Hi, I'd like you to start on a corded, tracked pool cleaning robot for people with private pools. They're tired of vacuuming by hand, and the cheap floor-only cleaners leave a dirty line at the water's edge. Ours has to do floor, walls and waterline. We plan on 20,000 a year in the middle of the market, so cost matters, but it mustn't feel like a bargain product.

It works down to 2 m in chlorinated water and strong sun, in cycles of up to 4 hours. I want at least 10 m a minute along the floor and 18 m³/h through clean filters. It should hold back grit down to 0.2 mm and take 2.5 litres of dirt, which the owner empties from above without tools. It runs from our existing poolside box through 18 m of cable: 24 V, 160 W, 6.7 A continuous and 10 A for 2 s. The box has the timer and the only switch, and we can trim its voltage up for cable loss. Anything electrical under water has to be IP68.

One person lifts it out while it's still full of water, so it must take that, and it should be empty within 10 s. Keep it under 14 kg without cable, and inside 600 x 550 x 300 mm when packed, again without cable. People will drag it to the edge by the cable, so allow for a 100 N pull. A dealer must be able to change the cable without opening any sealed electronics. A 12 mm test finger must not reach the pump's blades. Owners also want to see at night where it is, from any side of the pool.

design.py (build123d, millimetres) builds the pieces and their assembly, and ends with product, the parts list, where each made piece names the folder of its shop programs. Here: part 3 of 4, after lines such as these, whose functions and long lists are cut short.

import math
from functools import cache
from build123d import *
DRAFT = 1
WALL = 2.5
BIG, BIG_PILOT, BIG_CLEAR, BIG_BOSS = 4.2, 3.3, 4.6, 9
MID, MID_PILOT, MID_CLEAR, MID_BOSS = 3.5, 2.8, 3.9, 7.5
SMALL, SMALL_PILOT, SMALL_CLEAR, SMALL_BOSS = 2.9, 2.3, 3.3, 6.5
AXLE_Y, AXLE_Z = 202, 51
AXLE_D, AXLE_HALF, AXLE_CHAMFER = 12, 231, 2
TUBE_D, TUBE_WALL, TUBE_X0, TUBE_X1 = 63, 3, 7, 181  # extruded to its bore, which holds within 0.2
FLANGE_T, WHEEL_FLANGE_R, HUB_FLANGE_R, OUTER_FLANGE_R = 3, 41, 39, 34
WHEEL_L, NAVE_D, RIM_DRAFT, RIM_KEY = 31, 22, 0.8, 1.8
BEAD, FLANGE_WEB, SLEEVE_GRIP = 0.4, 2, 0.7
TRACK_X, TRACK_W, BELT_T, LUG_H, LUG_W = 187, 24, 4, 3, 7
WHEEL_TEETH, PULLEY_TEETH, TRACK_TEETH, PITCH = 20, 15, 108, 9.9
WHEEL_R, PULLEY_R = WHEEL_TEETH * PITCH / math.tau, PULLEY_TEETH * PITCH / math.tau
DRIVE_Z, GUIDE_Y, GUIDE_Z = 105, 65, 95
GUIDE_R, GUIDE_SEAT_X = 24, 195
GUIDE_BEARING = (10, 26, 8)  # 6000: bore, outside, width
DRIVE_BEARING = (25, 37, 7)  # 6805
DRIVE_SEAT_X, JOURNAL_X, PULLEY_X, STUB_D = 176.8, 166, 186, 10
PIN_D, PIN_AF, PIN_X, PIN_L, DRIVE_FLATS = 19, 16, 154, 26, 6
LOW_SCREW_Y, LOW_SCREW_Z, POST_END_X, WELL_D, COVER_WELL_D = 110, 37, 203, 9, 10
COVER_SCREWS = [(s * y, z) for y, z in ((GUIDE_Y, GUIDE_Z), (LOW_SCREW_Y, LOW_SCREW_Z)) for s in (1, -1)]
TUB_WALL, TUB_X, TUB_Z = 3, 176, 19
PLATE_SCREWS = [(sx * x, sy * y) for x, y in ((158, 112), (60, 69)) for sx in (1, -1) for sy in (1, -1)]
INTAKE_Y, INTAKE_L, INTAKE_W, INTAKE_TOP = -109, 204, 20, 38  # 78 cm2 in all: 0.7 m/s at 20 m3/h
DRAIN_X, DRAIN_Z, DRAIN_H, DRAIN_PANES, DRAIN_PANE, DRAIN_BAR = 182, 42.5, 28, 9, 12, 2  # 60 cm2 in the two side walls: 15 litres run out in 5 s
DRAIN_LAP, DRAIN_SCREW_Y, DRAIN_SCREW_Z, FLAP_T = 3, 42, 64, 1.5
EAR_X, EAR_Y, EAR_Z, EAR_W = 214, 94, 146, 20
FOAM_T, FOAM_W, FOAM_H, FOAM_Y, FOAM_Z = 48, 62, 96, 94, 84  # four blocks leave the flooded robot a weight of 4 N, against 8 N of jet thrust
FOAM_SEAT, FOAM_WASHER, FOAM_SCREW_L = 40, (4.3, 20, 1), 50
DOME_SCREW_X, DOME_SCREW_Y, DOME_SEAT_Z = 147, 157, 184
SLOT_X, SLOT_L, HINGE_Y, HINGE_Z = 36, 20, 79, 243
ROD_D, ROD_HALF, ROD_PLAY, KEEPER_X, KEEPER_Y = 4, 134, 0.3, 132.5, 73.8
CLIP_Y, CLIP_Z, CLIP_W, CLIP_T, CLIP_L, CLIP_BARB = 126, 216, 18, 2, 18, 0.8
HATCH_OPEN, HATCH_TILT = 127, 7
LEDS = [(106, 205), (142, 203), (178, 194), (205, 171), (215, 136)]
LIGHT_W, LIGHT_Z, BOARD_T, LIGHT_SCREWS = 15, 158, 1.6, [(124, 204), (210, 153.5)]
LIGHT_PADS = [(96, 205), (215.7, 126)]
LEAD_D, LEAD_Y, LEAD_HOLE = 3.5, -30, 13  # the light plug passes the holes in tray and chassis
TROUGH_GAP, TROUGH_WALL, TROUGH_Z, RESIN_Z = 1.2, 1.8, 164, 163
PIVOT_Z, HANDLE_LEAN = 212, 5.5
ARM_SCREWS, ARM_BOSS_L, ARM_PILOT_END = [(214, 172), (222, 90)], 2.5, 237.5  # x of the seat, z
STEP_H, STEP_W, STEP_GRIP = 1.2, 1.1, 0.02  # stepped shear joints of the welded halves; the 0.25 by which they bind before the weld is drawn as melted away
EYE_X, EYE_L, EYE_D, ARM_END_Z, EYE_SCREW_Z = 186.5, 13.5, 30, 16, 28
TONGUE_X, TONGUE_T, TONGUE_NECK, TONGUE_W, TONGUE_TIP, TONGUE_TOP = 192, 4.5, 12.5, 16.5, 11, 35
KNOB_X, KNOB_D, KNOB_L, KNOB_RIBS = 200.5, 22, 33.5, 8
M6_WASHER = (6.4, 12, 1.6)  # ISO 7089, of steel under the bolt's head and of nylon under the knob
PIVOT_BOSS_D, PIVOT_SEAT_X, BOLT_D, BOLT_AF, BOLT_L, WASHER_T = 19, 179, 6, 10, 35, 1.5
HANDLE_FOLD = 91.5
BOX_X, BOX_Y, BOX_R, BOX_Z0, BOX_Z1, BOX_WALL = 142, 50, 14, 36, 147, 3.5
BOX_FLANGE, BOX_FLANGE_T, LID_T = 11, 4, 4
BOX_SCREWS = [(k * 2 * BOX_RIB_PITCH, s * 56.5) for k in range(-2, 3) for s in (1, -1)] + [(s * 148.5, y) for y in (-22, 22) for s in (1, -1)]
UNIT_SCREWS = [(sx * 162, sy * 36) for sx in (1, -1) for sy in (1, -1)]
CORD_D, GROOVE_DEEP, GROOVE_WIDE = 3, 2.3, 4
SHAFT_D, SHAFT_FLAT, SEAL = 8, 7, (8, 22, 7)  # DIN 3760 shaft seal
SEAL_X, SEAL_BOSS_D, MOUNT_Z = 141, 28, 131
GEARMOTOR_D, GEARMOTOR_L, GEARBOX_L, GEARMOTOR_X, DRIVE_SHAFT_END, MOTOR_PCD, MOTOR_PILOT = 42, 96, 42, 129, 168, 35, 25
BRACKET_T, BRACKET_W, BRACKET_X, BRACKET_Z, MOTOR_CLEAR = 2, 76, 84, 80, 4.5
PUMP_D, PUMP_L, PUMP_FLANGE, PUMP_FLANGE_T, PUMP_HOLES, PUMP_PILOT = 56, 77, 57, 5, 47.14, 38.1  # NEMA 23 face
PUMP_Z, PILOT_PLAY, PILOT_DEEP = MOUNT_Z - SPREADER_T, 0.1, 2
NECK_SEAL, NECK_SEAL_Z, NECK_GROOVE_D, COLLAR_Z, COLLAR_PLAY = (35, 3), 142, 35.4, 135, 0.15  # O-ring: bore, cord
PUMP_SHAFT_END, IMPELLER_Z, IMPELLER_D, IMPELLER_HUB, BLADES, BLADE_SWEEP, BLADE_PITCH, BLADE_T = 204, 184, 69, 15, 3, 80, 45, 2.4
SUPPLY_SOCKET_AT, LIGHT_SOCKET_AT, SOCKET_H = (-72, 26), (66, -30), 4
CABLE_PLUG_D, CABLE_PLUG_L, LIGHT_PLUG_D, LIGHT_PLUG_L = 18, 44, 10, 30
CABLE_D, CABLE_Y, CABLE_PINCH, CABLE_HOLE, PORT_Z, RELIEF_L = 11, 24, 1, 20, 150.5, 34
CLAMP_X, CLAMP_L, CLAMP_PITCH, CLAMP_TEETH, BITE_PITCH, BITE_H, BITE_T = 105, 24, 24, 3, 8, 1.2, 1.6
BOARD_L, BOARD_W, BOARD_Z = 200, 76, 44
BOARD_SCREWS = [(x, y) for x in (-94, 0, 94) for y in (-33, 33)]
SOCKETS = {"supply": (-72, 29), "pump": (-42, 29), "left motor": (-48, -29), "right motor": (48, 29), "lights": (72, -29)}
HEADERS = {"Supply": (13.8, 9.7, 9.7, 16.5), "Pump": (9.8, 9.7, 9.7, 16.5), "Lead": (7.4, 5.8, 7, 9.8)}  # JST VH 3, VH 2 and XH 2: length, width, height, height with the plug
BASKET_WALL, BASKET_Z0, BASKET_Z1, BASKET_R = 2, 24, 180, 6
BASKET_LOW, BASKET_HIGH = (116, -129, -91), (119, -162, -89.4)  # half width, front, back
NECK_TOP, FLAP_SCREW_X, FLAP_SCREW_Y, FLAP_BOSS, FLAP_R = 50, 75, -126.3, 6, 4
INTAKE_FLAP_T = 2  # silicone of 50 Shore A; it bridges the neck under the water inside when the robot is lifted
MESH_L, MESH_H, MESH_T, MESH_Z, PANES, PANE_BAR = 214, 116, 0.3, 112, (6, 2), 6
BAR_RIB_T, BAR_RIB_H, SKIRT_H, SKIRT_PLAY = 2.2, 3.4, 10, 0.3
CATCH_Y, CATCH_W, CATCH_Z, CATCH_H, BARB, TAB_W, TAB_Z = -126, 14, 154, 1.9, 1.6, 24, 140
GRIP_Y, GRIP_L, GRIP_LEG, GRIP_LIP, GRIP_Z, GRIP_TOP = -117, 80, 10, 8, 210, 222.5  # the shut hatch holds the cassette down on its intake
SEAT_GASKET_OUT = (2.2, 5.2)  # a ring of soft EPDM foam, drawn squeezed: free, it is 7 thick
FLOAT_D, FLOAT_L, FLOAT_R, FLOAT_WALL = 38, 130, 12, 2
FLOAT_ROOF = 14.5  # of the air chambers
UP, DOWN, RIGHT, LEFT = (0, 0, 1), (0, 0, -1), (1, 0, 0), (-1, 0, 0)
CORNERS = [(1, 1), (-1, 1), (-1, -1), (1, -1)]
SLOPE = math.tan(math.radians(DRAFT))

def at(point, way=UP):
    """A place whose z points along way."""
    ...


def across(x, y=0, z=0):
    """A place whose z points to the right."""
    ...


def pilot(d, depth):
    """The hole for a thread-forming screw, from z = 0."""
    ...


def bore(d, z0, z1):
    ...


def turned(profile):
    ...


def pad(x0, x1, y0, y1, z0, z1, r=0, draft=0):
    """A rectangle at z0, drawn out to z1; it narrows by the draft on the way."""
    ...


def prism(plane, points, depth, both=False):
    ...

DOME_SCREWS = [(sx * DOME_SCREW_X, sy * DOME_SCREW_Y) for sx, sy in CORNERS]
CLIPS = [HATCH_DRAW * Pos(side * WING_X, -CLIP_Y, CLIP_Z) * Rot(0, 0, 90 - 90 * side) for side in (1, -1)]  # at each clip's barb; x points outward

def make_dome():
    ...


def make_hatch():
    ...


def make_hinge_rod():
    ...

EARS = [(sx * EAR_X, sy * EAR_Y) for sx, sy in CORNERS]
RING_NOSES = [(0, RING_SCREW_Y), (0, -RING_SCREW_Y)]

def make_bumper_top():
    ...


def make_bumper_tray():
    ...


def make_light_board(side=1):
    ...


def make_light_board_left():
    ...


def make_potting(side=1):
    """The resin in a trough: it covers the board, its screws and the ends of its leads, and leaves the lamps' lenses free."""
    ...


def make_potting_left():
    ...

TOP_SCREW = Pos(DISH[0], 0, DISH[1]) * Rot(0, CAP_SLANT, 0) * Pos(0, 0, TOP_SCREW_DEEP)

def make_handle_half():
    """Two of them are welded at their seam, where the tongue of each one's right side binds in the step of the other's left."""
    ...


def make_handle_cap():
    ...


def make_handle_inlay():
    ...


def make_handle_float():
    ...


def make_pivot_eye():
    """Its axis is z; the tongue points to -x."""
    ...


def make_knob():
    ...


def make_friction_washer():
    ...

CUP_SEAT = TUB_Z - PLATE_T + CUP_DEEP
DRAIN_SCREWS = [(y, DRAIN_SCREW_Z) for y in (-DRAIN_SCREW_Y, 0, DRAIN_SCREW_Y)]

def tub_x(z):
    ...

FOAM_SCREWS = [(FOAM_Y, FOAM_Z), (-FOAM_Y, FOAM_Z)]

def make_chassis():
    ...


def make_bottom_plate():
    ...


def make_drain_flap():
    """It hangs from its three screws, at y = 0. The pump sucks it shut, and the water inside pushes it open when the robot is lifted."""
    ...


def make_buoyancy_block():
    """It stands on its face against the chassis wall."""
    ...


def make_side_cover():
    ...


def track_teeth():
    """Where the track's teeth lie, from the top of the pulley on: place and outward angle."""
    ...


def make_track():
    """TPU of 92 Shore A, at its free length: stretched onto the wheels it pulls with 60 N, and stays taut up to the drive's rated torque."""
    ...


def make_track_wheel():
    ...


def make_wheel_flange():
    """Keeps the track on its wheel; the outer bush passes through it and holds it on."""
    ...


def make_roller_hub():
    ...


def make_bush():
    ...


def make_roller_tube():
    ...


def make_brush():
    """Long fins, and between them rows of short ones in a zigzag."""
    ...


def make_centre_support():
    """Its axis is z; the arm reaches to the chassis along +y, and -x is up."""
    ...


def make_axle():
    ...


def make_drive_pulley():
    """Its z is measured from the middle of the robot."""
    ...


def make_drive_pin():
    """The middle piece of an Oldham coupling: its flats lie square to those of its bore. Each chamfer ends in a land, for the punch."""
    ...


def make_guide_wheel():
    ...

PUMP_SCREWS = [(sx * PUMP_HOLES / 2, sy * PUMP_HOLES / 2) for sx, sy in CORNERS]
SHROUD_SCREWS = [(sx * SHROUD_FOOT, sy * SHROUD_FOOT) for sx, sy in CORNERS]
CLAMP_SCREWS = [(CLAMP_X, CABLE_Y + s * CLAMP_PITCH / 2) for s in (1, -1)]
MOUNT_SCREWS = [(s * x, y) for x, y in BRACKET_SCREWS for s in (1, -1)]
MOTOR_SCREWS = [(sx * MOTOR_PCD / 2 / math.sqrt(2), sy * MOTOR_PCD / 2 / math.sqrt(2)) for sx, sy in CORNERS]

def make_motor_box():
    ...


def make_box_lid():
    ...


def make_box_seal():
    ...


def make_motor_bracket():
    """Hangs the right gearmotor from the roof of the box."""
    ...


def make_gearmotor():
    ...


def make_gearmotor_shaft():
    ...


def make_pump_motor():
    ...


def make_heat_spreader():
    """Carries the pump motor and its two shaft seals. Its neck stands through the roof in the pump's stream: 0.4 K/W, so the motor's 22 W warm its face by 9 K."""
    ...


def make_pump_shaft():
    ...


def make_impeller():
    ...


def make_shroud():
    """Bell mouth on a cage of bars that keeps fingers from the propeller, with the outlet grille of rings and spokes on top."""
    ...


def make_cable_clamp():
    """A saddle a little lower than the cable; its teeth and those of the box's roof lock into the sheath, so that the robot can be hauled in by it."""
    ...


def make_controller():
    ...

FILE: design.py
# ---------------------------------------------------------------- filter cassettes

def basket_section(z):
    """Half width, front and back of the front cassette at height z."""
    f = (z - BASKET_Z0) / (BASKET_Z1 - BASKET_Z0)
    return [a + (b - a) * f for a, b in zip(BASKET_LOW, BASKET_HIGH)]


def basket_body(inset=0):
    with BuildPart() as part:
        for z in (BASKET_Z0 + inset, BASKET_Z1 + bool(inset)):
            half, front, back = basket_section(z)
            with BuildSketch(Plane.XY.offset(z)):
                with Locations((0, (front + back) / 2)):
                    RectangleRounded(2 * (half - inset), back - front - 2 * inset, BASKET_R - inset)
        loft(ruled=True)
    return part.part


def mesh_place(wall):
    """The middle of a mesh panel, which is moulded into the inner face of the front (1) or back (2) wall; z points inward."""
    inward = 1 if wall == 1 else -1
    lean = (BASKET_HIGH[wall] - BASKET_LOW[wall]) / (BASKET_Z1 - BASKET_Z0)
    return Plane((0, basket_section(MESH_Z)[wall] + inward * BASKET_WALL, MESH_Z), x_dir=RIGHT, z_dir=(0, inward, -inward * lean)).offset(-MESH_T).location


def basket_windows(wall):
    """The panes of one wall."""
    (across_n, up_n), inward = PANES, 1 if wall == 1 else -1
    w, h = (MESH_L - PANE_BAR) / across_n, (MESH_H - PANE_BAR) / up_n
    with BuildPart() as part:
        with BuildSketch(Plane.XZ.offset(-basket_section(MESH_Z)[wall] + inward * 20)):
            with Locations((0, MESH_Z)):
                with GridLocations(w, h - 1.5, across_n, up_n):
                    RectangleRounded(w - PANE_BAR, h - PANE_BAR - 1.5, 3)
        extrude(amount=36, dir=(0, inward, 0))
        add(basket_body(BASKET_WALL + 0.5), mode=Mode.SUBTRACT)
    return part.part.solids().filter_by(lambda s: (s.center().Y - (basket_section(s.center().Z)[1] + basket_section(s.center().Z)[2]) / 2) * inward < 0)


def bar_ribs(wall):
    """Ribs on the outside of the bars between one wall's panes."""
    out, low, high = -1 if wall == 1 else 1, NECK_TOP + 4, BASKET_Z1 - SKIRT_H - 1
    with BuildPart() as ribs:
        for reach, thick, short in ((-0.5, BAR_RIB_T, 0), (BAR_RIB_H, BAR_RIB_T - 0.3, 4)):
            corners = [(s * thick / 2, basket_section(z)[wall] + out * reach, z) for s, z in ((1, low + short), (1, high - short), (-1, high - short), (-1, low + short))]
            add(Face(Wire.make_polygon(corners)))
        loft(ruled=True)
    return [Pos((k - PANES[0] / 2) * (MESH_L - PANE_BAR) / PANES[0], 0) * ribs.part for k in range(1, PANES[0])]


def neck(out, z0, z1):
    return pad(-INTAKE_L / 2 - out, INTAKE_L / 2 + out, INTAKE_Y - INTAKE_W / 2 - out, INTAKE_Y + INTAKE_W / 2 + out, z0, z1, 5 + out, DRAFT)


FLAP_SCREWS = [(x, FLAP_SCREW_Y) for x in (-FLAP_SCREW_X, 0, FLAP_SCREW_X)]
CATCH_X = BASKET_HIGH[0] + CATCH_H


def make_cassette():
    with BuildPart() as basket:
        add(basket_body())
        add(bar_ribs(1) + bar_ribs(2))
        add(pad(-CATCH_X, CATCH_X, CATCH_Y - CATCH_W / 2 - 1, CATCH_Y + CATCH_W / 2 + 1, BASKET_Z1, CATCH_Z, draft=0.6))  # ledges under which the lid's tabs hook
        add(basket_body(BASKET_WALL), mode=Mode.SUBTRACT)
        add(neck(4.2, BASKET_Z0, NECK_TOP))
        for x, y in FLAP_SCREWS:
            with Locations((x, y, NECK_TOP)):
                add(pad(-FLAP_BOSS / 2, FLAP_BOSS / 2, -FLAP_BOSS / 2, 4.2, 0, BASKET_Z0 + 1 - NECK_TOP, draft=-0.7))
                add(pilot(SMALL_PILOT, -20), mode=Mode.SUBTRACT)
        add([neck(2.2, BASKET_Z0, INTAKE_TOP), neck(0.6, INTAKE_TOP, NECK_TOP + 1)], mode=Mode.SUBTRACT)
        add(basket_windows(1) + basket_windows(2), mode=Mode.SUBTRACT)
        with Locations(mesh_place(1), mesh_place(2)):
            add(make_filter_mesh(), mode=Mode.SUBTRACT)
    return basket.part


def tab_face():
    """The inner face of the right tab (x, z): from the skirt's edge down to its knee, and its flared tip."""
    root, knee = [(CATCH_X + SKIRT_PLAY + (BASKET_Z1 - z) * SLOPE, z) for z in (BASKET_Z1 - SKIRT_H, TAB_Z + 8)]
    return [root, knee, (knee[0] + 3, TAB_Z)]


def tab_window():
    """The opening over the right tab's barb, through which a slide forms its catching face."""
    return pad(CATCH_X - BARB - 1, CATCH_X + 5, CATCH_Y - CATCH_W / 2, CATCH_Y + CATCH_W / 2, CATCH_Z - 0.2, BASKET_Z1)


def grip_window():
    """The room for four fingers, under the grip's lip."""
    return pad(-GRIP_L / 2, GRIP_L / 2, GRIP_Y - 3, GRIP_Y + GRIP_LIP + 3, BASKET_Z1 + BASKET_WALL, GRIP_Z)


def make_cassette_lid():
    """Its skirt holds the basket's walls in against the water; a tab at each end hooks from outside, and a thumb pulls it off."""
    _, front, back = BASKET_HIGH
    half, top, barb = CATCH_X + SKIRT_PLAY, BASKET_Z1 + BASKET_WALL, CATCH_X - 0.3 - BARB

    def skirt(out, z0):
        return pad(-half - out, half + out, front - SKIRT_PLAY - out, back + SKIRT_PLAY + out, z0, BASKET_Z1 - SKIRT_H, BASKET_R + out, -DRAFT)

    with BuildPart() as tab:
        inner = tab_face()
        knee_x, knee = inner[1]
        add(prism(Plane.XZ.offset(-CATCH_Y), inner + [(x + BASKET_WALL, z) for x, z in inner[::-1]], TAB_W / 2, True))
        add(prism(Plane.XZ.offset(-CATCH_Y), [(barb, CATCH_Z - 0.2), (barb, CATCH_Z - 1), (knee_x + 0.5, knee), (knee_x + 0.5, CATCH_Z - 0.2)], CATCH_W / 2, True))
    with BuildPart() as lid:
        add(skirt(BASKET_WALL, top))
        add(skirt(0, BASKET_Z1), mode=Mode.SUBTRACT)
        add([tab.part, tab.part.mirror(Plane.YZ)])
        add(pad(-GRIP_L / 2 - GRIP_LEG, GRIP_L / 2 + GRIP_LEG, GRIP_Y - 1.6, GRIP_Y + 1.6, top, GRIP_TOP, 1, 0.6))
        add(pad(-GRIP_L / 2, GRIP_L / 2, GRIP_Y, GRIP_Y + GRIP_LIP, GRIP_Z, GRIP_Z + WALL, draft=3))
        add([grip_window(), tab_window(), tab_window().mirror(Plane.YZ)], mode=Mode.SUBTRACT)
    return lid.part


def make_filter_mesh():
    with BuildPart() as mesh:
        with BuildSketch():
            RectangleRounded(MESH_L, MESH_H, 3)
        extrude(amount=MESH_T)
    return mesh.part


def make_seat_gasket():
    """Lies round the neck of an intake, between the bottom plate and the cassette's floor."""
    near, far = SEAT_GASKET_OUT
    with BuildPart() as gasket:
        with BuildSketch():
            RectangleRounded(INTAKE_L + 2 * far, INTAKE_W + 2 * far, 5 + far)
            RectangleRounded(INTAKE_L + 2 * near, INTAKE_W + 2 * near, 5 + near, mode=Mode.SUBTRACT)
        extrude(amount=BASKET_Z0 - TUB_Z)
    return gasket.part


def make_intake_flap():
    with BuildPart() as flap:
        with BuildSketch():
            with Locations((0, (FLAP_SCREW_Y - 5 + INTAKE_Y + INTAKE_W / 2 + 3.5) / 2)):
                RectangleRounded(INTAKE_L + 7, INTAKE_Y + INTAKE_W / 2 + 3.5 - FLAP_SCREW_Y + 5, FLAP_R)
            with Locations(*FLAP_SCREWS):
                Circle(SMALL_CLEAR / 2, mode=Mode.SUBTRACT)
        extrude(amount=INTAKE_FLAP_T)
    return flap.part


# ---------------------------------------------------------------- cable floats

def float_body(inset=0):
    with BuildPart() as part:
        Cylinder(FLOAT_D / 2 - inset, FLOAT_L - 2 * inset, rotation=(0, 90, 0))
        fillet(part.edges().filter_by(GeomType.CIRCLE), FLOAT_R - inset)
    return part.part


def make_float_half():
    """Two ribs pinch the cable; once the halves are welded, they shut off an air chamber on each side. A tongue round one chamber binds in the other half's step."""
    near, step = (CABLE_D - CABLE_PINCH) / 2, FLOAT_WALL / 2

    def chamber(grow):
        with BuildSketch() as mouth:
            RectangleRounded(FLOAT_L + 2 * (grow - FLOAT_WALL), FLOAT_D + 2 * (grow - FLOAT_WALL), FLOAT_R + grow - FLOAT_WALL)
            with Locations((0, near + FLOAT_WALL - grow)):
                Rectangle(FLOAT_L, FLOAT_D, align=(Align.CENTER, Align.MIN), mode=Mode.INTERSECT)
        return mouth.sketch

    with BuildPart() as room:
        add(float_body(FLOAT_WALL))
        for side in (1, -1):
            add(pad(-FLOAT_L, FLOAT_L, side * near, side * (near + FLOAT_WALL), 0, FLOAT_D, draft=-0.6), mode=Mode.SUBTRACT)
            add(pad(-FLOAT_L, FLOAT_L, side * (near + 1), side * FLOAT_D, FLOAT_ROOF, FLOAT_D), mode=Mode.SUBTRACT)
    with BuildPart() as half:
        add(float_body())
        add(room.part, mode=Mode.SUBTRACT)
        Cylinder(near, FLOAT_L + 2, rotation=(0, 90, 0), mode=Mode.SUBTRACT)
        split(bisect_by=Plane.XY)
        extrude(chamber(step) - chamber(0.1), amount=STEP_H, dir=DOWN)
        extrude(Rot(0, 0, 180) * chamber(step - STEP_GRIP), amount=STEP_H + 0.1, dir=UP, mode=Mode.SUBTRACT)
    return half.part


# ---------------------------------------------------------------- bought parts

def make_screw(d, length, pointed=True):
    """A pan head screw with a cross recess: thread-forming, or ISO 7045."""
    head, high = (1.9 * d, 0.83 * d) if pointed else (2 * d, 0.775 * d)
    tip = [(0.1 * d, -length), (d / 2, 0.8 * d - length)] if pointed else [(0.39 * d, -length), (d / 2, 0.12 * d - length)]
    with BuildPart() as screw:
        add(turned([(0, -length), *tip, (d / 2, 0), (head / 2, 0), (head / 2, 0.55 * high), (0.32 * head, high), (0, high)]))
        with BuildSketch(Plane.XY.offset(high)):
            Rectangle(d, d / 5)
            Rectangle(d / 5, d)
        extrude(amount=-high / 2, mode=Mode.SUBTRACT)
    return screw.part


def make_ring(inner, outer, width):
    return turned([(inner / 2, 0), (outer / 2, 0), (outer / 2, width), (inner / 2, width)])


def make_nut(thread, flats, high):
    with BuildPart() as nut:
        with BuildSketch():
            RegularPolygon(flats / 2, 6, major_radius=False)
            Circle(thread / 2, mode=Mode.SUBTRACT)
        extrude(amount=high)
    return nut.part


def make_pivot_bolt():
    with BuildPart() as bolt:
        with BuildSketch():
            RegularPolygon(BOLT_AF / 2, 6, major_radius=False)
        extrude(amount=4)
        add(turned([(0, 0), (BOLT_D / 2, 0), (BOLT_D / 2, 0.7 - BOLT_L), (BOLT_D / 2 - 0.7, -BOLT_L), (0, -BOLT_L)]))
    return bolt.part


def make_panel_socket(panel_thread, flats, plug_thread):
    with BuildPart() as socket:
        with BuildSketch():
            RegularPolygon(flats / 2, 6, major_radius=False)
        extrude(amount=SOCKET_H)
        add([bore(panel_thread, -9, 1), bore(plug_thread, 1, SOCKET_H + 7)])
    return socket.part


def make_round_plug(thread, d, length, cable):
    r = d / 2
    return turned([(thread / 2, 0), (r, 0), (r, 9), (r - 0.5, 9), (r - 0.5, length - 9), (cable / 2 + 1, length), (cable / 2, length), (cable / 2, length - 8), (0, length - 8), (0, 7.5), (thread / 2, 7.5)])


def make_header(length, width, high, _):
    """A shrouded board header with a slot for its plug's key."""
    with BuildPart() as header:
        add(pad(-length / 2, length / 2, -width / 2, width / 2, 0, high))
        add([pad(0.8 - length / 2, length / 2 - 0.8, 0.8 - width / 2, width / 2 - 0.8, 2, high), pad(-1, 1, 0, width, 2, high)], mode=Mode.SUBTRACT)
    return header.part


def make_lead_plug(length, width, high, mated):
    with BuildPart() as plug:
        add([pad(0.79 - length / 2, length / 2 - 0.79, 0.79 - width / 2, width / 2 - 0.79, 2, high), pad(-0.9, 0.9, 0, width / 2, 2, high)])
        add(pad(-length / 2, length / 2, -width / 2, width / 2, high, mated))
    return plug.part


def make_grommet(cable, hole, sleeve=0):
    """It snaps into the tub's wall; with a sleeve, it eases the cable's bend."""
    lip, barb, face = hole / 2 + 2, hole / 2 + 0.7, TUB_WALL + 1.8
    tail = [(cable / 2 + 3, face), (cable / 2 + 1, face + sleeve), (cable / 2, face + sleeve)] if sleeve else [(cable / 2, face)]
    return turned([(cable / 2, -2.5), (hole / 2 - 0.3, -2.5), (barb, -0.5), (barb, -0.1), (hole / 2, -0.1), (hole / 2, TUB_WALL + 0.1), (lip, TUB_WALL + 0.1), (lip, face), *tail])


def make_o_ring(inner, cord):
    with BuildPart() as ring:
        Torus((inner + cord) / 2, cord / 2)
    return ring.part


def make_led():
    with BuildPart() as led:
        add(bore(5, 0, 8.6))
        fillet(led.faces().sort_by(Axis.Z)[-1].edges(), 2.35)
        add(bore(5.8, 0, 1))
        for side in (1, -1):
            add(pad(side * 1, side * 1.5, -0.25, 0.25, -4, 0))
    return led.part


def make_plug():
    with BuildPart() as plug:
        add(turned([(0, 20), (CABLE_D / 2, 20), (CABLE_D / 2, 0), (CABLE_D / 2 + 2, 0), (11, 22), (11, 42), (14, 42), (14, 62), (9, 62), (9, 70), (7.5, 70), (7.5, 60), (0, 60)]))
        with PolarLocations(14, 8):
            add(bore(3, 44, 60))
        with PolarLocations(3.5, 3, 30):
            add(bore(2.5, 59, 68))
        add(pad(-1, 1, 6, 8, 59, 70))
    return plug.part


if __name__ == "__main__":
    SIDES = [Location(), Rot(0, 0, 180)]  # right and left, or front and rear
    HANDLE_AT = Pos(0, 0, PIVOT_Z) * Rot(HANDLE_LEAN, 0, 0)
    CAP_WAY = Plane(TOP_SCREW).z_dir
    ROLLERS = [(side, y) for side in SIDES for y in (-AXLE_Y, AXLE_Y)]
    GUIDES = [(side, y) for side in SIDES for y in (-GUIDE_Y, GUIDE_Y)]
    LIGHTS = [(sx * x, sy * y) for sx, sy in ((1, 1), (-1, -1), (-1, 1), (1, -1)) for x, y in LEDS]
    FLOATS = [Pos(335, 190, FLOAT_D / 2) * Rot(0, 0, 85), Pos(335, 370, FLOAT_D / 2) * Rot(0, 0, 100)]
    PLUG_AT = at((270, 500, 15.5), (-1, 0.3, 0))
    BOARD_PLUGS = {"Supply": ["supply"], "Pump": ["pump"], "Lead": ["right motor", "left motor", "lights"]}

    def roller(side, y, x):
        """On a roller's axis, turned so that its wheel meets the track's teeth."""
        place, angle = min(track_teeth(), key=lambda t: (t[0] - Vector(y + math.copysign(WHEEL_R, y), AXLE_Z)).length)
        return side * across(x, y, AXLE_Z) * Rot(0, 0, (math.degrees(angle) - 90) % (360 / WHEEL_TEETH))

    def wall_place(y, z):
        return across(tub_x(z) - TUB_WALL, y, z) * Rot(0, DRAFT, 0)

    def on_board(kind, piece):
        return [Pos(*SOCKETS[name], BOARD_Z + BOARD_T) * piece for name in BOARD_PLUGS[kind]]

    big13, big16, big19, big25 = (make_screw(BIG, length) for length in (13, 16, 19, 25))
    mid9, mid13, small9, small6 = make_screw(MID, 9.5), make_screw(MID, 13), make_screw(SMALL, 9.5), make_screw(SMALL, 6.5)
    motor_screw, lip_seal, led = make_screw(4, 10, False), make_ring(*SEAL), make_led()
    hatch, hinge_rod, side_cover, track, brush = make_hatch(), make_hinge_rod(), make_side_cover(), make_track(), make_brush()
    track_wheel, wheel_flange, roller_tube, roller_hub, bush = make_track_wheel(), make_wheel_flange(), make_roller_tube(), make_roller_hub(), make_bush()
    axle, centre_support, guide_wheel, drive_pulley, drive_pin = make_axle(), make_centre_support(), make_guide_wheel(), make_drive_pulley(), make_drive_pin()
    gearmotor, gearmotor_shaft, motor_bracket = make_gearmotor(), make_gearmotor_shaft(), make_motor_bracket()
    handle_half, handle_cap, handle_inlay, handle_float = make_handle_half(), make_handle_cap(), make_handle_inlay(), make_handle_float()
    pivot_eye, knob, friction_washer, pivot_bolt = make_pivot_eye(), make_knob(), make_friction_washer(), make_pivot_bolt()
    cassette, cassette_lid, filter_mesh, intake_flap, drain_flap = make_cassette(), make_cassette_lid(), make_filter_mesh(), make_intake_flap(), make_drain_flap()
    seat_gasket = make_seat_gasket()
    light_board, light_board_left, float_half, buoyancy_block = make_light_board(), make_light_board_left(), make_float_half(), make_buoyancy_block()
    potting, potting_left = make_potting(), make_potting_left()
    guide_inner, guide_outer = make_ring(GUIDE_BEARING[0], 14.8, GUIDE_BEARING[2]), make_ring(14.9, *GUIDE_BEARING[1:])
    drive_inner, drive_outer = make_ring(DRIVE_BEARING[0], 28.6, DRIVE_BEARING[2]), make_ring(28.7, *DRIVE_BEARING[1:])
    keeper, knob_insert = make_ring(3.7, 11, 0.8), bore(BOLT_D + 1, -10, 0) - bore(BOLT_D, -10, 0)
    m6_washer, foam_washer, foam_screw = make_ring(*M6_WASHER), make_ring(*FOAM_WASHER), make_screw(BIG, FOAM_SCREW_L)
    foam_seat = tub_x(FOAM_Z) - TUB_WALL - FOAM_SEAT + 0.3  # the washer is drawn into the foam
    fork_z, board_top = HINGE_Z - ROD_D / 2 - 0.1, LIGHT_Z + BOARD_T

    assembly = Compound(children=[
        make_chassis(),  # Chassis-1
        make_bottom_plate(),  # Bottom plate-1
        *[s * Plane.YZ.offset(DRAIN_X).location * Pos(0, DRAIN_SCREW_Z) * drain_flap for s in SIDES],  # Drain flap
        *[s * wall_place(y, z) * Rot(180, 0, 0) * buoyancy_block for s in SIDES for y, z in FOAM_SCREWS],  # Buoyancy block
        *[s * at((foam_seat, y, z), LEFT) * foam_washer for s in SIDES for y, z in FOAM_SCREWS],  # Foam washer
        make_dome(),  # Dome-1
        *[s * hatch for s in SIDES],  # Hatch
        *[s * across(-ROD_HALF, -HINGE_Y, HINGE_Z) * hinge_rod for s in SIDES],  # Hinge rod
        *[Pos(sx * KEEPER_X, sy * KEEPER_Y, fork_z - 0.8) * keeper for sx, sy in CORNERS],  # Keeper washer
        make_bumper_top(),  # Bumper top-1
        make_bumper_tray(),  # Bumper tray-1
        *[s * Pos(0, 0, LIGHT_Z) * light_board for s in SIDES],  # Light board
        *[s * Pos(0, 0, LIGHT_Z) * light_board_left for s in SIDES],  # Light board left
        *[Pos(x, y, board_top) * led for x, y in LIGHTS],  # LED
        *[s * potting for s in SIDES],  # Potting
        *[s * potting_left for s in SIDES],  # Potting left
        *[HANDLE_AT * s * handle_half for s in SIDES],  # Handle half
        *[HANDLE_AT * s * handle_cap for s in SIDES],  # Handle cap
        *[HANDLE_AT * s * handle_inlay for s in SIDES],  # Handle inlay
        *[HANDLE_AT * s * handle_float for s in SIDES],  # Handle float
        *[HANDLE_AT * s * across(EYE_X) * pivot_eye for s in SIDES],  # Pivot eye
        *[s * across(KNOB_X, 0, PIVOT_Z) * knob for s in SIDES],  # Knob
        *[s * at((KNOB_X, 0, PIVOT_Z), LEFT) * knob_insert for s in SIDES],  # Knob insert
        *[s * at((KNOB_X, 0, PIVOT_Z), LEFT) * m6_washer for s in SIDES],  # Slip washer
        *[s * across(PIVOT_SEAT_X, 0, PIVOT_Z) * m6_washer for s in SIDES],  # Pivot washer
        *[s * across(EYE_X - WASHER_T, 0, PIVOT_Z) * friction_washer for s in SIDES],  # Friction washer
        *[s * across(PIVOT_SEAT_X, 0, PIVOT_Z) * Rot(0, 180, 0) * pivot_bolt for s in SIDES],  # Pivot bolt
        *[s * side_cover for s in SIDES],  # Side cover
        *[s * Plane.YZ.offset(TRACK_X).location * track for s in SIDES],  # Track
        *[s * across(0, 0, DRIVE_Z) * drive_pulley for s in SIDES],  # Drive pulley
        *[s * across(PIN_X, 0, DRIVE_Z) * drive_pin for s in SIDES],  # Drive pin
        *[s * across(DRIVE_SEAT_X, 0, DRIVE_Z) * drive_inner for s in SIDES],  # Drive bearing inner
        *[s * across(DRIVE_SEAT_X, 0, DRIVE_Z) * drive_outer for s in SIDES],  # Drive bearing outer
        *[s * across(TRACK_X, y, GUIDE_Z) * guide_wheel for s, y in GUIDES],  # Guide wheel
        *[s * across(GUIDE_SEAT_X, y, GUIDE_Z) * guide_inner for s, y in GUIDES],  # Guide bearing inner
        *[s * across(GUIDE_SEAT_X, y, GUIDE_Z) * guide_outer for s, y in GUIDES],  # Guide bearing outer
        *[s * across(-AXLE_HALF, -AXLE_Y, AXLE_Z) * axle for s in SIDES],  # Axle
        *[s * across(0, -AXLE_Y, AXLE_Z) * centre_support for s in SIDES],  # Centre support
        *[roller(s, y, TUBE_X1) * track_wheel for s, y in ROLLERS],  # Track wheel
        *[roller(s, y, TUBE_X1 + WHEEL_L) * wheel_flange for s, y in ROLLERS],  # Wheel flange
        *[roller(s, y, TUBE_X1) * Rot(0, 90, 0) * roller_tube for s, y in ROLLERS],  # Roller tube
        *[roller(s, y, TUBE_X0) * Rot(180, 0, 0) * roller_hub for s, y in ROLLERS],  # Roller hub
        *[s * across(TUBE_X0 + 0.5, y, AXLE_Z) * brush for s, y in ROLLERS],  # Brush
        *[roller(s, y, TUBE_X1 + WHEEL_L + FLANGE_WEB) * bush for s, y in ROLLERS],  # Bush
        *[roller(s, y, TUBE_X0 - FLANGE_T) * Rot(180, 0, 0) * bush for s, y in ROLLERS],  # Bush
        make_motor_box(),  # Motor box-1
        make_box_lid(),  # Box lid-1
        Pos(0, 0, BOX_Z0 - GROOVE_DEEP / 2) * make_box_seal(),  # Box seal-1
        *[s * across(SEAL_X, 0, DRIVE_Z) * lip_seal for s in SIDES],  # Lip seal
        *[Pos(0, 0, BOX_Z1 + k * SEAL[2]) * lip_seal for k in range(2)],  # Lip seal
        *[s * motor_bracket for s in SIDES],  # Motor bracket
        *[s * across(GEARMOTOR_X, 0, DRIVE_Z) * gearmotor for s in SIDES],  # Gearmotor
        *[s * across(GEARMOTOR_X, 0, DRIVE_Z) * gearmotor_shaft for s in SIDES],  # Gearmotor shaft
        Pos(0, 0, PUMP_Z) * make_pump_motor(),  # Pump motor-1
        Pos(0, 0, PUMP_Z) * make_pump_shaft(),  # Pump shaft-1
        make_heat_spreader(),  # Heat spreader-1
        Pos(0, 0, NECK_SEAL_Z) * make_o_ring(*NECK_SEAL),  # Spreader seal-1
        make_impeller(),  # Impeller-1
        make_shroud(),  # Shroud-1
        Pos(0, 0, BOARD_Z) * make_controller(),  # Controller-1
        *on_board("Supply", make_header(*HEADERS["Supply"])),  # Supply header
        *on_board("Pump", make_header(*HEADERS["Pump"])),  # Pump header
        *on_board("Lead", make_header(*HEADERS["Lead"])),  # Lead header
        *on_board("Supply", make_lead_plug(*HEADERS["Supply"])),  # Supply connector
        *on_board("Pump", make_lead_plug(*HEADERS["Pump"])),  # Pump connector
        *on_board("Lead", make_lead_plug(*HEADERS["Lead"])),  # Lead connector
        Pos(*SUPPLY_SOCKET_AT, BOX_Z1) * make_panel_socket(16, 20, 12),  # Supply socket-1

        Pos(*SUPPLY_SOCKET_AT, BOX_Z1 + SOCKET_H) * make_round_plug(12, CABLE_PLUG_D, CABLE_PLUG_L, CABLE_D),  # Cable plug-1
        Pos(*SUPPLY_SOCKET_AT, BOX_Z1 - BOX_WALL - 5) * make_nut(16, 20, 5),  # Supply socket nut-1
        Pos(*LIGHT_SOCKET_AT, BOX_Z1) * make_panel_socket(12, 15, 8),  # Light socket-1
        Pos(*LIGHT_SOCKET_AT, BOX_Z1 + SOCKET_H) * make_round_plug(8, LIGHT_PLUG_D, LIGHT_PLUG_L, LEAD_D),  # Light plug-1
        Pos(*LIGHT_SOCKET_AT, BOX_Z1 - BOX_WALL - 4) * make_nut(12, 15, 4),  # Light socket nut-1
        Pos(CLAMP_X, CABLE_Y, BOX_Z1) * make_cable_clamp(),  # Cable clamp-1
        wall_place(CABLE_Y, PORT_Z) * make_grommet(CABLE_D, CABLE_HOLE, RELIEF_L),  # Cable grommet-1
        wall_place(LEAD_Y, PORT_Z) * Pos(0, 0, TUB_WALL) * Rot(180, 0, 0) * make_grommet(LEAD_D, LEAD_HOLE),  # Lead grommet-1
        *[s * cassette for s in SIDES],  # Cassette
        *[s * cassette_lid for s in SIDES],  # Cassette lid
        *[s * mesh_place(wall) * filter_mesh for s in SIDES for wall in (1, 2)],  # Filter mesh
        *[s * Pos(0, 0, NECK_TOP) * intake_flap for s in SIDES],  # Intake flap
        *[s * Pos(0, INTAKE_Y, TUB_Z) * seat_gasket for s in SIDES],  # Seat gasket
        *[f * Rot(turn, 0, 0) * float_half for f in FLOATS for turn in (0, 180)],  # Float half
        PLUG_AT * make_plug(),  # Plug-1
        *[s * across(POST_END_X + WALL, y, z) * big16 for s in SIDES for y, z in COVER_SCREWS],  # Cover screw
        *[Pos(x, y, DOME_SEAT_Z + WALL) * big16 for x, y in DOME_SCREWS],  # Dome screw
        *[Pos(x, y, BOX_Z0) * big13 for x, y in UNIT_SCREWS],  # Unit screw
        *[at((x, y, PUMP_Z - PUMP_FLANGE_T), DOWN) * big19 for x, y in PUMP_SCREWS],  # Pump screw
        *[at((x, y, MOUNT_Z - BRACKET_T), DOWN) * big13 for x, y in MOUNT_SCREWS],  # Bracket screw
        *[at((x, y, EAR_Z - 3.1), DOWN) * big25 for x, y in EARS],  # Bumper screw
        *[at((x, y, EAR_Z - 0.5), DOWN) * big25 for x, y in RING_NOSES],  # Bumper screw
        *[at((x, y, CUP_SEAT), DOWN) * mid9 for x, y in PLATE_SCREWS],  # Plate screw
        *[at((x, y, BOX_Z0 - LID_T), DOWN) * make_screw(MID, 16) for x, y in BOX_SCREWS],  # Lid screw
        *[Pos(x, y, BOX_Z1 + WALL) * mid13 for x, y in SHROUD_SCREWS + CLAMP_SCREWS],  # Top screw
        *[HANDLE_AT * s * at((x, 0, z), LEFT) * mid13 for s in SIDES for x, z in ARM_SCREWS],  # Handle screw
        *[HANDLE_AT * s * TOP_SCREW * Rot(180, 0, 0) * mid13 for s in SIDES],  # Handle screw
        *[HANDLE_AT * s * at((TONGUE_X - 3, 0, EYE_SCREW_Z), LEFT) * small9 for s in SIDES],  # Eye screw
        *[at((sx * KEEPER_X, sy * KEEPER_Y, fork_z - 0.8), DOWN) * small6 for sx, sy in CORNERS],  # Keeper screw
        *[s * across(DRAIN_X + FLAP_T, y, z) * small9 for s in SIDES for y, z in DRAIN_SCREWS],  # Drain screw
        *[s * at((foam_seat - FOAM_WASHER[2], y, z), LEFT) * foam_screw for s in SIDES for y, z in FOAM_SCREWS],  # Foam screw
        *[s * Pos(x, y, NECK_TOP + INTAKE_FLAP_T) * small9 for s in SIDES for x, y in FLAP_SCREWS],  # Flap screw
        *[Pos(x, y, BOARD_Z + BOARD_T) * small9 for x, y in BOARD_SCREWS],  # Board screw
        *[Pos(sx * x, sy * y, board_top) * small9 for sx, sy in CORNERS for x, y in LIGHT_SCREWS],  # Light screw
        *[s * across(GEARMOTOR_X + BRACKET_T, 0, DRIVE_Z) * Pos(x, y) * motor_screw for s in SIDES for x, y in MOTOR_SCREWS],  # Motor screw
        Pos(0, 0, PUMP_SHAFT_END + WALL) * motor_screw,  # Impeller screw-1
    ])

    def copies(name, *numbers):
        """Names of copies: the first so many, or those numbered."""
        return [f"{name}-{k}" for k in (range(1, numbers[0] + 1) if len(numbers) == 1 else numbers)]

    def made(name, material, finish):
        return {name: {"folder": name.lower().replace(" ", "_"), "material": material, "finish": finish}}

    def screws(size, *names):
        return {name: {"bought": size, "material": "stainless steel 316", "finish": "stainless steel"} for name in names}

    def thread(male, d, pitch, z0, z1, x=0, y=0):
        return {"male": male, "d": d, "pitch": pitch, "from": [x, y, z0], "to": [x, y, z1]}

    def put(names, way=None, travel=40):
        names = [names] if isinstance(names, str) else names
        return {"put": names, "from": list(way), "travel": travel} if way else {"put": names}

    def turned_to(k, way):
        """A direction of the first copy, for the k-th: the second stands turned half round."""
        x, y, z = way
        return [x, y, z] if k == 1 else [-x, -y, z]

    def in_handle(way):
        return list(Plane(Rot(HANDLE_LEAN, 0, 0)).from_local_coords(tuple(way)))

    def lead(d, finish, *points):
        """points: place, direction and, if it isn't the chassis, body."""
        return {"d": d, "finish": finish, "through": [[body[0] if body else "chassis", list(point), list(way)] for point, way, *body in points]}

    WHITE, DARK, GREY, PALE, BLUE = "#e4ebf2 plastic", "#1f2a38 plastic", "#c3c8cc plastic", "#dde2e6 plastic", "#46638f plastic"
    FROSTED, FRONT, BACK = "#b9c8e2 plastic", (0, -1, 0), (0, 1, 0)
    LIT = "#1fd0e8 plastic"
    DRIVES, ENDS = {1: "right drive", 2: "left drive"}, {1: "front", 2: "rear"}
    PLACES = {1: ("front right", 1, -1), 2: ("rear right", 1, 1), 3: ("rear left", -1, 1), 4: ("front left", -1, -1)}
    GEARMOTOR = "DC geared motor 42 mm, 24 V 20 W, 71:1, 50 rpm, stainless shaft with two flats"
    PUMP_MOTOR = "brushless motor 57 mm with built-in driver, 24 V 100 W, 2800 rpm, two ball bearings, stainless shaft"
    DRIVE_RPM, PUMP_RPM = 50, 2800  # the brushes then turn at 37.5 rpm: 12 m a minute
    CLIP_BEND = 5.2
    ROLL = 400
    LOOP_X, LOOP_Z = 108, 77  # where the leads in the box lie in loops, under and beside the gearmotors

    def socket(name, shift=0):
        """The end of a lead, in its connector on the controller."""
        (x, y), kind = SOCKETS[name], next(kind for kind, names in BOARD_PLUGS.items() if name in names)
        return (x + shift, y, BOARD_Z + BOARD_T + HEADERS[kind][3]), DOWN

    def motor_lead(side, name, shift, finish):
        x, y = SOCKETS[name]
        out, back = (side, 0, 0), (-side, 0, 0)
        return lead(1.8, finish, ((x - side * 8 + shift, side * 13, DRIVE_Z - 13), (0, side * 0.7, -0.7)), ((x + side * 10, y - shift, LOOP_Z + 3), out),
                    ((side * LOOP_X, y - shift, LOOP_Z + 3), out), ((side * LOOP_X, y - shift, LOOP_Z - 13), back), ((x + side * 12, y - shift, LOOP_Z - 13), back), socket(name, shift))

    def out_of_resin(pad_at, way, leaving=True):
        """A light lead's way from its pad up over the trough's wall, or back."""
        (x, y), (dx, dy, _), sign = pad_at, way, 1 if leaving else -1
        points = [((x, y, LIGHT_Z + BOARD_T), (sign * 0.4 * dx, sign * 0.4 * dy, sign * 0.9)), ((x + 12 * dx, y + 12 * dy, TROUGH_Z + 5), (sign * dx, sign * dy, 0))]
        return points[::sign]

    def roller_steps(k):
        out = [PLACES[k][1], 0, 0]
        back = [-out[0], 0, 0]
        return {"group": f"roller {k}", "steps": [put(f"Roller tube-{k}"), put(f"Brush-{k}", out, 180), put(f"Track wheel-{k}", out), put(f"Roller hub-{k}", back),
                                                  put(f"Bush-{k + 4}", back)]}

    def axle_steps(k, right, left):
        return [roller_steps(right), roller_steps(left),
                {"group": f"axle {k}", "steps": [put(f"Axle-{k}"), put(f"Centre support-{k}", RIGHT, 250), put(f"@roller {right}", RIGHT, 250), put(f"@roller {left}", LEFT, 250)]},
                put(f"@axle {k}", DOWN, 120)]

    def gearmotor_group(k):
        out = turned_to(k, RIGHT)
        return {"group": f"gearmotor {k}", "steps": [put([f"Gearmotor-{k}", f"Gearmotor shaft-{k}"]), put(f"Motor bracket-{k}", out, 50),
                                                     put(copies("Motor screw", *range(4 * k - 3, 4 * k + 1)), out, 15)]}

    def side_steps(k):
        out, pair = turned_to(k, RIGHT), (2 * k - 1, 2 * k)
        steps = [put(f"Drive pin-{k}", out, 50), put([f"Drive bearing outer-{k}", f"Drive bearing inner-{k}"], out, 20), put(f"Drive pulley-{k}", out, 50)]
        for n in pair:
            steps += [{"group": f"guide {n}", "steps": [put(f"Guide wheel-{n}"), put([f"Guide bearing outer-{n}", f"Guide bearing inner-{n}"], out, 25)]}, put(f"@guide {n}", out, 50)]
        steps += [put(f"Drain flap-{k}", out, 30), put(copies("Drain screw", 3 * k - 2, 3 * k - 1, 3 * k), out, 30)]
        return steps + [put(f"Track-{k}", out, 60), put(copies("Wheel flange", *pair), out, 30), put(copies("Bush", *pair), out, 35), put(f"Side cover-{k}", out, 70),
                        put(copies("Cover screw", *range(4 * k - 3, 4 * k + 1)), out, 50)]

    def cassette_steps(k):
        return [{"group": f"cassette {k}", "steps": [put(copies("Filter mesh", 2 * k - 1, 2 * k)), put(f"Cassette-{k}", DOWN, 170), put(f"Intake flap-{k}", UP, 140),
                                                     put(copies("Flap screw", 3 * k - 2, 3 * k - 1, 3 * k), UP, 150), put(f"Cassette lid-{k}", UP, 45)]}, put(f"@cassette {k}", UP, 220)]

    def light_steps(k, board):
        return [{"group": f"light {k}", "steps": [put(board), put(copies("LED", *range(5 * k - 4, 5 * k + 1)), UP, 10)]}]

    def clips(end, angle):
        return {f"{end} clip {n}": angle for n in (1, 2)}

    def clip_limb(k, name, place):
        box = (place * pad(-CLIP_T - 1, 3, -CLIP_W / 2 - 1, CLIP_W / 2 + 1, -7, CLIP_L - 9)).bounding_box()
        return {"name": name, "of": f"Hatch-{k}", "box": [list(box.min), list(box.max)], "at": turned_to(k, (place * Pos(-CLIP_T / 2, 0, CLIP_L - 5)).position),
                "axis": turned_to(k, Plane(place).y_dir), "range": [0, CLIP_BEND]}

    def hatch_group(k):
        return {"group": f"hatch {k}", "steps": [put(f"Hatch-{k}"), put(f"Hinge rod-{k}", RIGHT, 2 * ROD_HALF + 10)]}

    def hatch_step(k):
        return {"put": [f"@hatch {k}"], "turn": {"at": turned_to(k, (0, -HINGE_Y, HINGE_Z)), "axis": turned_to(k, LEFT), "angle": 12},
                "path": [[0, 0, -7], turned_to(k, (0, -24, 0)), [0, 0, 90]]}

    LIGHT_BOARDS = ["Light board-1", "Light board-2", "Light board left-1", "Light board left-2"]
    POTTINGS = copies("Potting", 2) + copies("Potting left", 2)
    HEADER_COPIES, CONNECTOR_COPIES = ([c for kind, names in BOARD_PLUGS.items() for c in copies(f"{kind} {part}", len(names))] for part in ("header", "connector"))
    (pad_x, pad_y), (side_x, side_y), (supply_x, supply_y), (light_x, light_y) = *LIGHT_PADS, SUPPLY_SOCKET_AT, LIGHT_SOCKET_AT
    PLUG_TOP, CABLE_TOP, CLAMPED_Z = BOX_Z1 + SOCKET_H + LIGHT_PLUG_L, BOX_Z1 + SOCKET_H + CABLE_PLUG_L, BOX_Z1 + CABLE_D / 2

    product = {
        "name": "Tracked pool cleaning robot",
        "yearly": 20000,
        "pieces": {
            **made("Chassis", "ABS", DARK), **made("Bottom plate", "ABS", DARK), **made("Side cover", "ASA", DARK),
            **made("Dome", "ASA", WHITE), **made("Hatch", "ASA", WHITE), **made("Hinge rod", "stainless steel 316", "stainless steel"),
            **made("Bumper top", "PC", "#b9c8e2 clear"), **made("Bumper tray", "PC", FROSTED),
            **made("Light board", "FR4", LIT), **made("Light board left", "FR4", LIT), **made("Controller", "FR4", "green"),
            **made("Handle half", "ASA", WHITE), **made("Handle cap", "ASA", "#26384f plastic"), **made("Handle inlay", "ASA", WHITE), **made("Handle float", "foam", "white foam"),
            **made("Pivot eye", "PA6-GF30", GREY), **made("Knob", "acetal (POM)", GREY), **made("Friction washer", "rubber EPDM", "black rubber"),
            **made("Track", "TPU", "#2b2f35 rubber"), **made("Brush", "TPE", BLUE), **made("Roller tube", "PVC", "grey plastic"), **made("Axle", "stainless steel 316", "stainless steel"),
            **made("Track wheel", "acetal (POM)", PALE), **made("Wheel flange", "acetal (POM)", PALE), **made("Roller hub", "acetal (POM)", PALE), **made("Bush", "acetal (POM)", "black plastic"),
            **made("Centre support", "acetal (POM)", PALE), **made("Drive pulley", "acetal (POM)", PALE), **made("Guide wheel", "acetal (POM)", PALE),
            **made("Drive pin", "sintered stainless steel", "stainless steel"),
            **made("Motor box", "PC-ABS", "black plastic"), **made("Box lid", "PC-ABS", "black plastic"), **made("Motor bracket", "galvanised steel DX51D", "zinc steel"),
            **made("Heat spreader", "aluminium 6061-T6", "dark grey anodised aluminium"), **made("Impeller", "PA6-GF30", GREY), **made("Shroud", "ASA", WHITE), **made("Cable clamp", "PA6", "yellow plastic"),
            **made("Cassette", "PP", GREY), **made("Cassette lid", "PP", GREY), **made("Intake flap", "silicone", "white rubber"), **made("Drain flap", "silicone", "black rubber"),
            **made("Seat gasket", "rubber EPDM", "black rubber"),
            **made("Buoyancy block", "foam", "white foam"), **made("Float half", "PP", "#d8d8d4 plastic"),
            "Filter mesh": {"bought": "woven PP filter mesh 180 micron, cut to size", "material": "PP", "finish": "white fabric", "grams": 3, "flexible": True},
            "Gearmotor": {"bought": GEARMOTOR, "material": "steel", "finish": "zinc steel", "grams": 580, "threads": [thread(False, 4, 0.7, 0, -10, x, y) for x, y in MOTOR_SCREWS]},
            "Gearmotor shaft": {"bought": GEARMOTOR, "material": "stainless steel 316", "finish": "stainless steel", "grams": 19},
            "Pump motor": {"bought": PUMP_MOTOR, "material": "aluminium", "finish": "black paint", "grams": 960},
            "Pump shaft": {"bought": PUMP_MOTOR, "material": "stainless steel 316", "finish": "stainless steel", "grams": 35,
                           "threads": [thread(False, 4, 0.7, PUMP_SHAFT_END - PUMP_Z, PUMP_SHAFT_END - PUMP_Z - 12)]},
            # The bearings are the stainless kind with contact seals, since they run in water
            **{f"Drive bearing {ring}": {"bought": "BEARING 6805", "material": "stainless steel 316", "finish": "stainless steel"} for ring in ("inner", "outer")},
            **{f"Guide bearing {ring}": {"bought": "BEARING 6000", "material": "stainless steel 316", "finish": "stainless steel"} for ring in ("inner", "outer")},
            "Lip seal": {"bought": "shaft seal 8x22x7 FKM, stainless garter spring", "material": "rubber FKM", "finish": "brown rubber", "grams": 4},
            "Box seal": {"bought": "O-ring 234x3 silicone", "material": "silicone", "finish": "red rubber", "grams": 6},
            "Spreader seal": {"bought": "ORING 35x3", "material": "rubber EPDM", "finish": "black rubber"},
            "Supply socket": {"bought": "keyed panel socket M12 power, 3 poles, 16 A, IP68, with sealing washer and lead", "material": "PA6", "finish": "black plastic", "grams": 14,
                              "threads": [thread(True, 16, 1.5, 0, -9), thread(True, 12, 1, SOCKET_H, SOCKET_H + 7)]},
            "Cable plug": {"bought": "keyed plug M12 power, 3 poles, 16 A, IP68, moulded on the floating cable", "material": "PA6", "finish": "black plastic", "grams": 16, "threads": [thread(False, 12, 1, 0, 7.5)]},
            "Supply socket nut": {"bought": "socket lock nut M16x1.5", "material": "PA6", "finish": "black plastic", "grams": 1, "threads": [thread(False, 16, 1.5, 0, 5)]},
            "Light socket": {"bought": "keyed panel socket M8, 2 poles, 3 A, IP68, with sealing washer and lead", "material": "PA6", "finish": "black plastic", "grams": 5,
                             "threads": [thread(True, 12, 1, 0, -9), thread(True, 8, 1, SOCKET_H, SOCKET_H + 7)]},
            "Light socket nut": {"bought": "socket lock nut M12x1", "material": "PA6", "finish": "black plastic", "grams": 1, "threads": [thread(False, 12, 1, 0, 4)]},
            "Light plug": {"bought": "keyed plug M8, 2 poles, 3 A, IP68, moulded on its lead", "material": "PA6", "finish": "black plastic", "grams": 5, "threads": [thread(False, 8, 1, 0, 7.5)]},
            **{f"{kind} {part}": {"bought": f"JST {series}, {name}", "material": "PA6", "finish": "white plastic", "grams": 1}
               for kind, series in (("Supply", "VH, 3 poles, 10 A"), ("Pump", "VH, 2 poles, 10 A"), ("Lead", "XH, 2 poles, 3 A"))
               for part, name in (("header", "shrouded header"), ("connector", "keyed plug with friction lock, crimped on its lead"))},
            "Cable grommet": {"bought": "bend relief grommet 11 x 20 x 3, moulded on the floating cable", "material": "rubber EPDM", "finish": "black rubber", "grams": 6},
            "Lead grommet": {"bought": "slit grommet 3.5 x 13 x 3", "material": "rubber EPDM", "finish": "black rubber", "grams": 1},
            "Plug": {"bought": "keyed supply plug with locking ring, 3 poles, 24 V 10 A, IP67", "material": "PA6", "finish": "black plastic", "grams": 35},
            "LED": {"bought": "LED 5", "finish": "#c8ffff plastic"},
            **{name: {"bought": "soft polyurethane potting resin, two parts, clear blue", "material": "TPU", "finish": "#1fd0e8 clear", "grams": 38} for name in ("Potting", "Potting left")},
            "Knob insert": {"bought": "INSERT M6x10", "material": "stainless steel 316", "finish": "stainless steel"},
            "Slip washer": {"bought": "NYLON M6"},
            "Foam washer": {"bought": "penny washer 4.3 x 20 x 1", "material": "stainless steel 316", "finish": "stainless steel", "grams": 2.4},
            "Keeper washer": {"bought": "wide washer DIN 9021 3.7 x 11", "material": "stainless steel 316", "finish": "stainless steel", "grams": 0.5},
            # The pivot bolts and the M4 screws have a nylon locking patch on their threads
            **screws(f"ISO4017 M6x{BOLT_L}", "Pivot bolt"), **screws("ISO7089 M6", "Pivot washer"), **screws("ISO7045 M4x10", "Motor screw", "Impeller screw"),
            **screws("TAPPING 4.2x13", "Bracket screw", "Unit screw"), **screws("TAPPING 4.2x16", "Cover screw", "Dome screw"), **screws("TAPPING 4.2x19", "Pump screw"), **screws("TAPPING 4.2x25", "Bumper screw"),
            **screws("TAPPING 3.5x9.5", "Plate screw"), **screws("TAPPING 3.5x13", "Top screw", "Handle screw"), **screws("TAPPING 3.5x16", "Lid screw"),
            **screws("TAPPING 2.9x9.5", "Eye screw", "Flap screw", "Board screw", "Light screw", "Drain screw"), **screws("TAPPING 2.9x6.5", "Keeper screw"),
            **screws(f"TAPPING 4.2x{FOAM_SCREW_L}", "Foam screw"),
        },
        "bodies": {
            "chassis": [],
            **{name: [f"{piece}-{k}" for piece in ("Gearmotor shaft", "Drive pin", "Drive pulley", "Drive bearing inner")] for k, name in DRIVES.items()},
            **{f"{name} roller": [f"{piece}-{k}" for piece in ("Roller tube", "Brush", "Track wheel", "Wheel flange", "Roller hub", "Bush")] + [f"Bush-{k + 4}"] for k, (name, _, _) in PLACES.items()},
            **{f"{name} guide": [f"Guide wheel-{k}", f"Guide bearing outer-{k}"] for k, (name, _, _) in PLACES.items()},
            **{f"float {k}": copies("Float half", 2 * k - 1, 2 * k) for k in (1, 2)},
            "impeller": ["Pump shaft-1", "Impeller-1", "Impeller screw-1"],
            "handle": [c for piece in ("Handle half", "Handle cap", "Handle inlay", "Handle float", "Pivot eye", "Eye screw") for c in copies(piece, 2)] + copies("Handle screw", 6),
            **{f"{end} hatch": [f"Hatch-{k}"] for k, end in ENDS.items()},
            **{f"{end} cassette": [f"Cassette-{k}", f"Cassette lid-{k}", f"Intake flap-{k}", *copies("Flap screw", 3 * k - 2, 3 * k - 1, 3 * k), *copies("Filter mesh", 2 * k - 1, 2 * k)] for k, end in ENDS.items()},
        },
        "joins": [
            *[[f"LED-{k + 1}", LIGHT_BOARDS[k // len(LEDS)], "solder"] for k in range(len(LIGHTS))],
            *[[potting, "Bumper tray-1", "glue"] for potting in POTTINGS],
            *[join for header, connector in zip(HEADER_COPIES, CONNECTOR_COPIES) for join in ([header, "Controller-1", "solder"], [connector, header, "press"])],
            *[[seal, seat, "press"] for seal, seat in zip(copies("Lip seal", 4), ["Motor box-1"] * 2 + ["Heat spreader-1"] * 2)],
            ["Handle half-1", "Handle half-2", "weld"], ["Float half-1", "Float half-2", "weld"], ["Float half-3", "Float half-4", "weld"],
            ["Cable grommet-1", "Chassis-1", "snap"], ["Lead grommet-1", "Chassis-1", "snap"],
            *[join for k in (1, 2) for join in (
                [f"Handle float-{k}", f"Handle cap-{k}", "glue"], [f"Knob insert-{k}", f"Knob-{k}", "press"],
                [f"Drive bearing outer-{k}", "Chassis-1", "press"], [f"Drive bearing inner-{k}", f"Drive pulley-{k}", "press"], [f"Cassette lid-{k}", f"Cassette-{k}", "snap"],
                [f"Seat gasket-{k}", "Bottom plate-1", "glue"])],
            *[join for k in PLACES for join in (
                [f"Brush-{k}", f"Roller tube-{k}", "press"],  # the sleeve is stretched over the tube
                [f"Track wheel-{k}", f"Roller tube-{k}", "snap"], [f"Roller hub-{k}", f"Roller tube-{k}", "snap"], [f"Bush-{k}", f"Track wheel-{k}", "snap"], [f"Bush-{k + 4}", f"Roller hub-{k}", "snap"],
                [f"Guide bearing outer-{k}", f"Guide wheel-{k}", "snap"], [f"Guide bearing inner-{k}", "Chassis-1", "press"], [f"Cassette-{(k + 1) // 2}", f"Filter mesh-{k}", "overmould"])],
        ],
        "joints": [
            *[{"name": name, "type": "hinge", "on": "chassis", "moves": name, "at": turned_to(k, (DRIVE_SEAT_X, 0, DRIVE_Z)), "axis": RIGHT} for k, name in DRIVES.items()],
            *[{"name": f"{name} roller", "type": "hinge", "on": "chassis", "moves": f"{name} roller", "at": [sx * TUBE_X1 / 2, sy * AXLE_Y, AXLE_Z], "axis": RIGHT} for name, sx, sy in PLACES.values()],
            *[{"name": f"{name} guide", "type": "hinge", "on": "chassis", "moves": f"{name} guide", "at": [sx * (TRACK_X + TRACK_W / 2), sy * GUIDE_Y, GUIDE_Z], "axis": RIGHT} for name, sx, sy in PLACES.values()],
            {"name": "impeller", "type": "hinge", "on": "chassis", "moves": "impeller", "at": [0, 0, PUMP_Z], "axis": UP},
            {"name": "handle", "type": "hinge", "on": "chassis", "moves": "handle", "at": [0, 0, PIVOT_Z], "axis": RIGHT,
             "range": [-HANDLE_FOLD - HANDLE_LEAN, HANDLE_FOLD - HANDLE_LEAN], "holds_by": ["Friction washer-1", "Pivot eye-1"]},
            *[{"name": f"{end} hatch", "type": "hinge", "on": "chassis", "moves": f"{end} hatch", "at": turned_to(k, (0, -HINGE_Y, HINGE_Z)), "axis": turned_to(k, LEFT),
               "range": [0, HATCH_OPEN], "holds_by": [f"Hatch-{k}", "Dome-1"], "after": clips(end, CLIP_BEND)} for k, end in ENDS.items()],
            *[{"name": f"{end} cassette", "type": "slide", "on": "chassis", "moves": f"{end} cassette", "at": turned_to(k, (0, INTAKE_Y, BASKET_Z0)), "axis": UP,
               "range": [0, 240], "comes_out": True, "holds_by": "hand", "after": {**clips(end, CLIP_BEND), f"{end} hatch": HATCH_OPEN, "handle": (60 if k == 2 else -60)}} for k, end in ENDS.items()],
            *[{"name": f"float {k}", "type": "hinge", "on": "chassis", "moves": f"float {k}", "at": list(f.position), "axis": list(Plane(f).x_dir), "slack": True} for k, f in enumerate(FLOATS, 1)],
        ],
        "limbs": [clip_limb(k, name, place) for k, end in ENDS.items() for name, place in zip(clips(end, 0), CLIPS)],
        "stops": [{"joint": f"{end} hatch", "at": angle, "between": [f"Hatch-{k}", "Dome-1"]} for k, end in ENDS.items() for angle in (0, HATCH_OPEN)]
        + [{"joint": f"{end} cassette", "at": 0, "between": [f"Cassette-{k}", "Bottom plate-1"]} for k, end in ENDS.items()],
        "couples": [
            *[{"follows": f"{name} roller", "drive": DRIVES[(k + 1) // 2], "between": [f"Track wheel-{k}", f"Drive pulley-{(k + 1) // 2}"], "belt": f"Track-{(k + 1) // 2}"} for k, (name, _, _) in PLACES.items()],
            *[{"follows": f"{name} guide", "drive": DRIVES[(k + 1) // 2], "between": [f"Guide wheel-{k}", f"Drive pulley-{(k + 1) // 2}"], "belt": f"Track-{(k + 1) // 2}", "crossed": True} for k, (name, _, _) in PLACES.items()],
        ],
        "rolls": {"along": FRONT, "wheels": [[f"{name} roller", f"Brush-{k}"] for k, (name, _, _) in PLACES.items()], "driven_by": "front right roller"},
        "drives": [
            *[{"joint": name, "by": [f"Gearmotor-{k}", f"Gearmotor shaft-{k}"], "rated": 2.7, "peak": 6, "speed": 6 * DRIVE_RPM, "brake": False} for k, name in DRIVES.items()],
            {"joint": "impeller", "by": ["Pump motor-1", "Pump shaft-1"], "rated": 0.3, "peak": 0.6, "speed": 6 * PUMP_RPM, "brake": False},
        ],
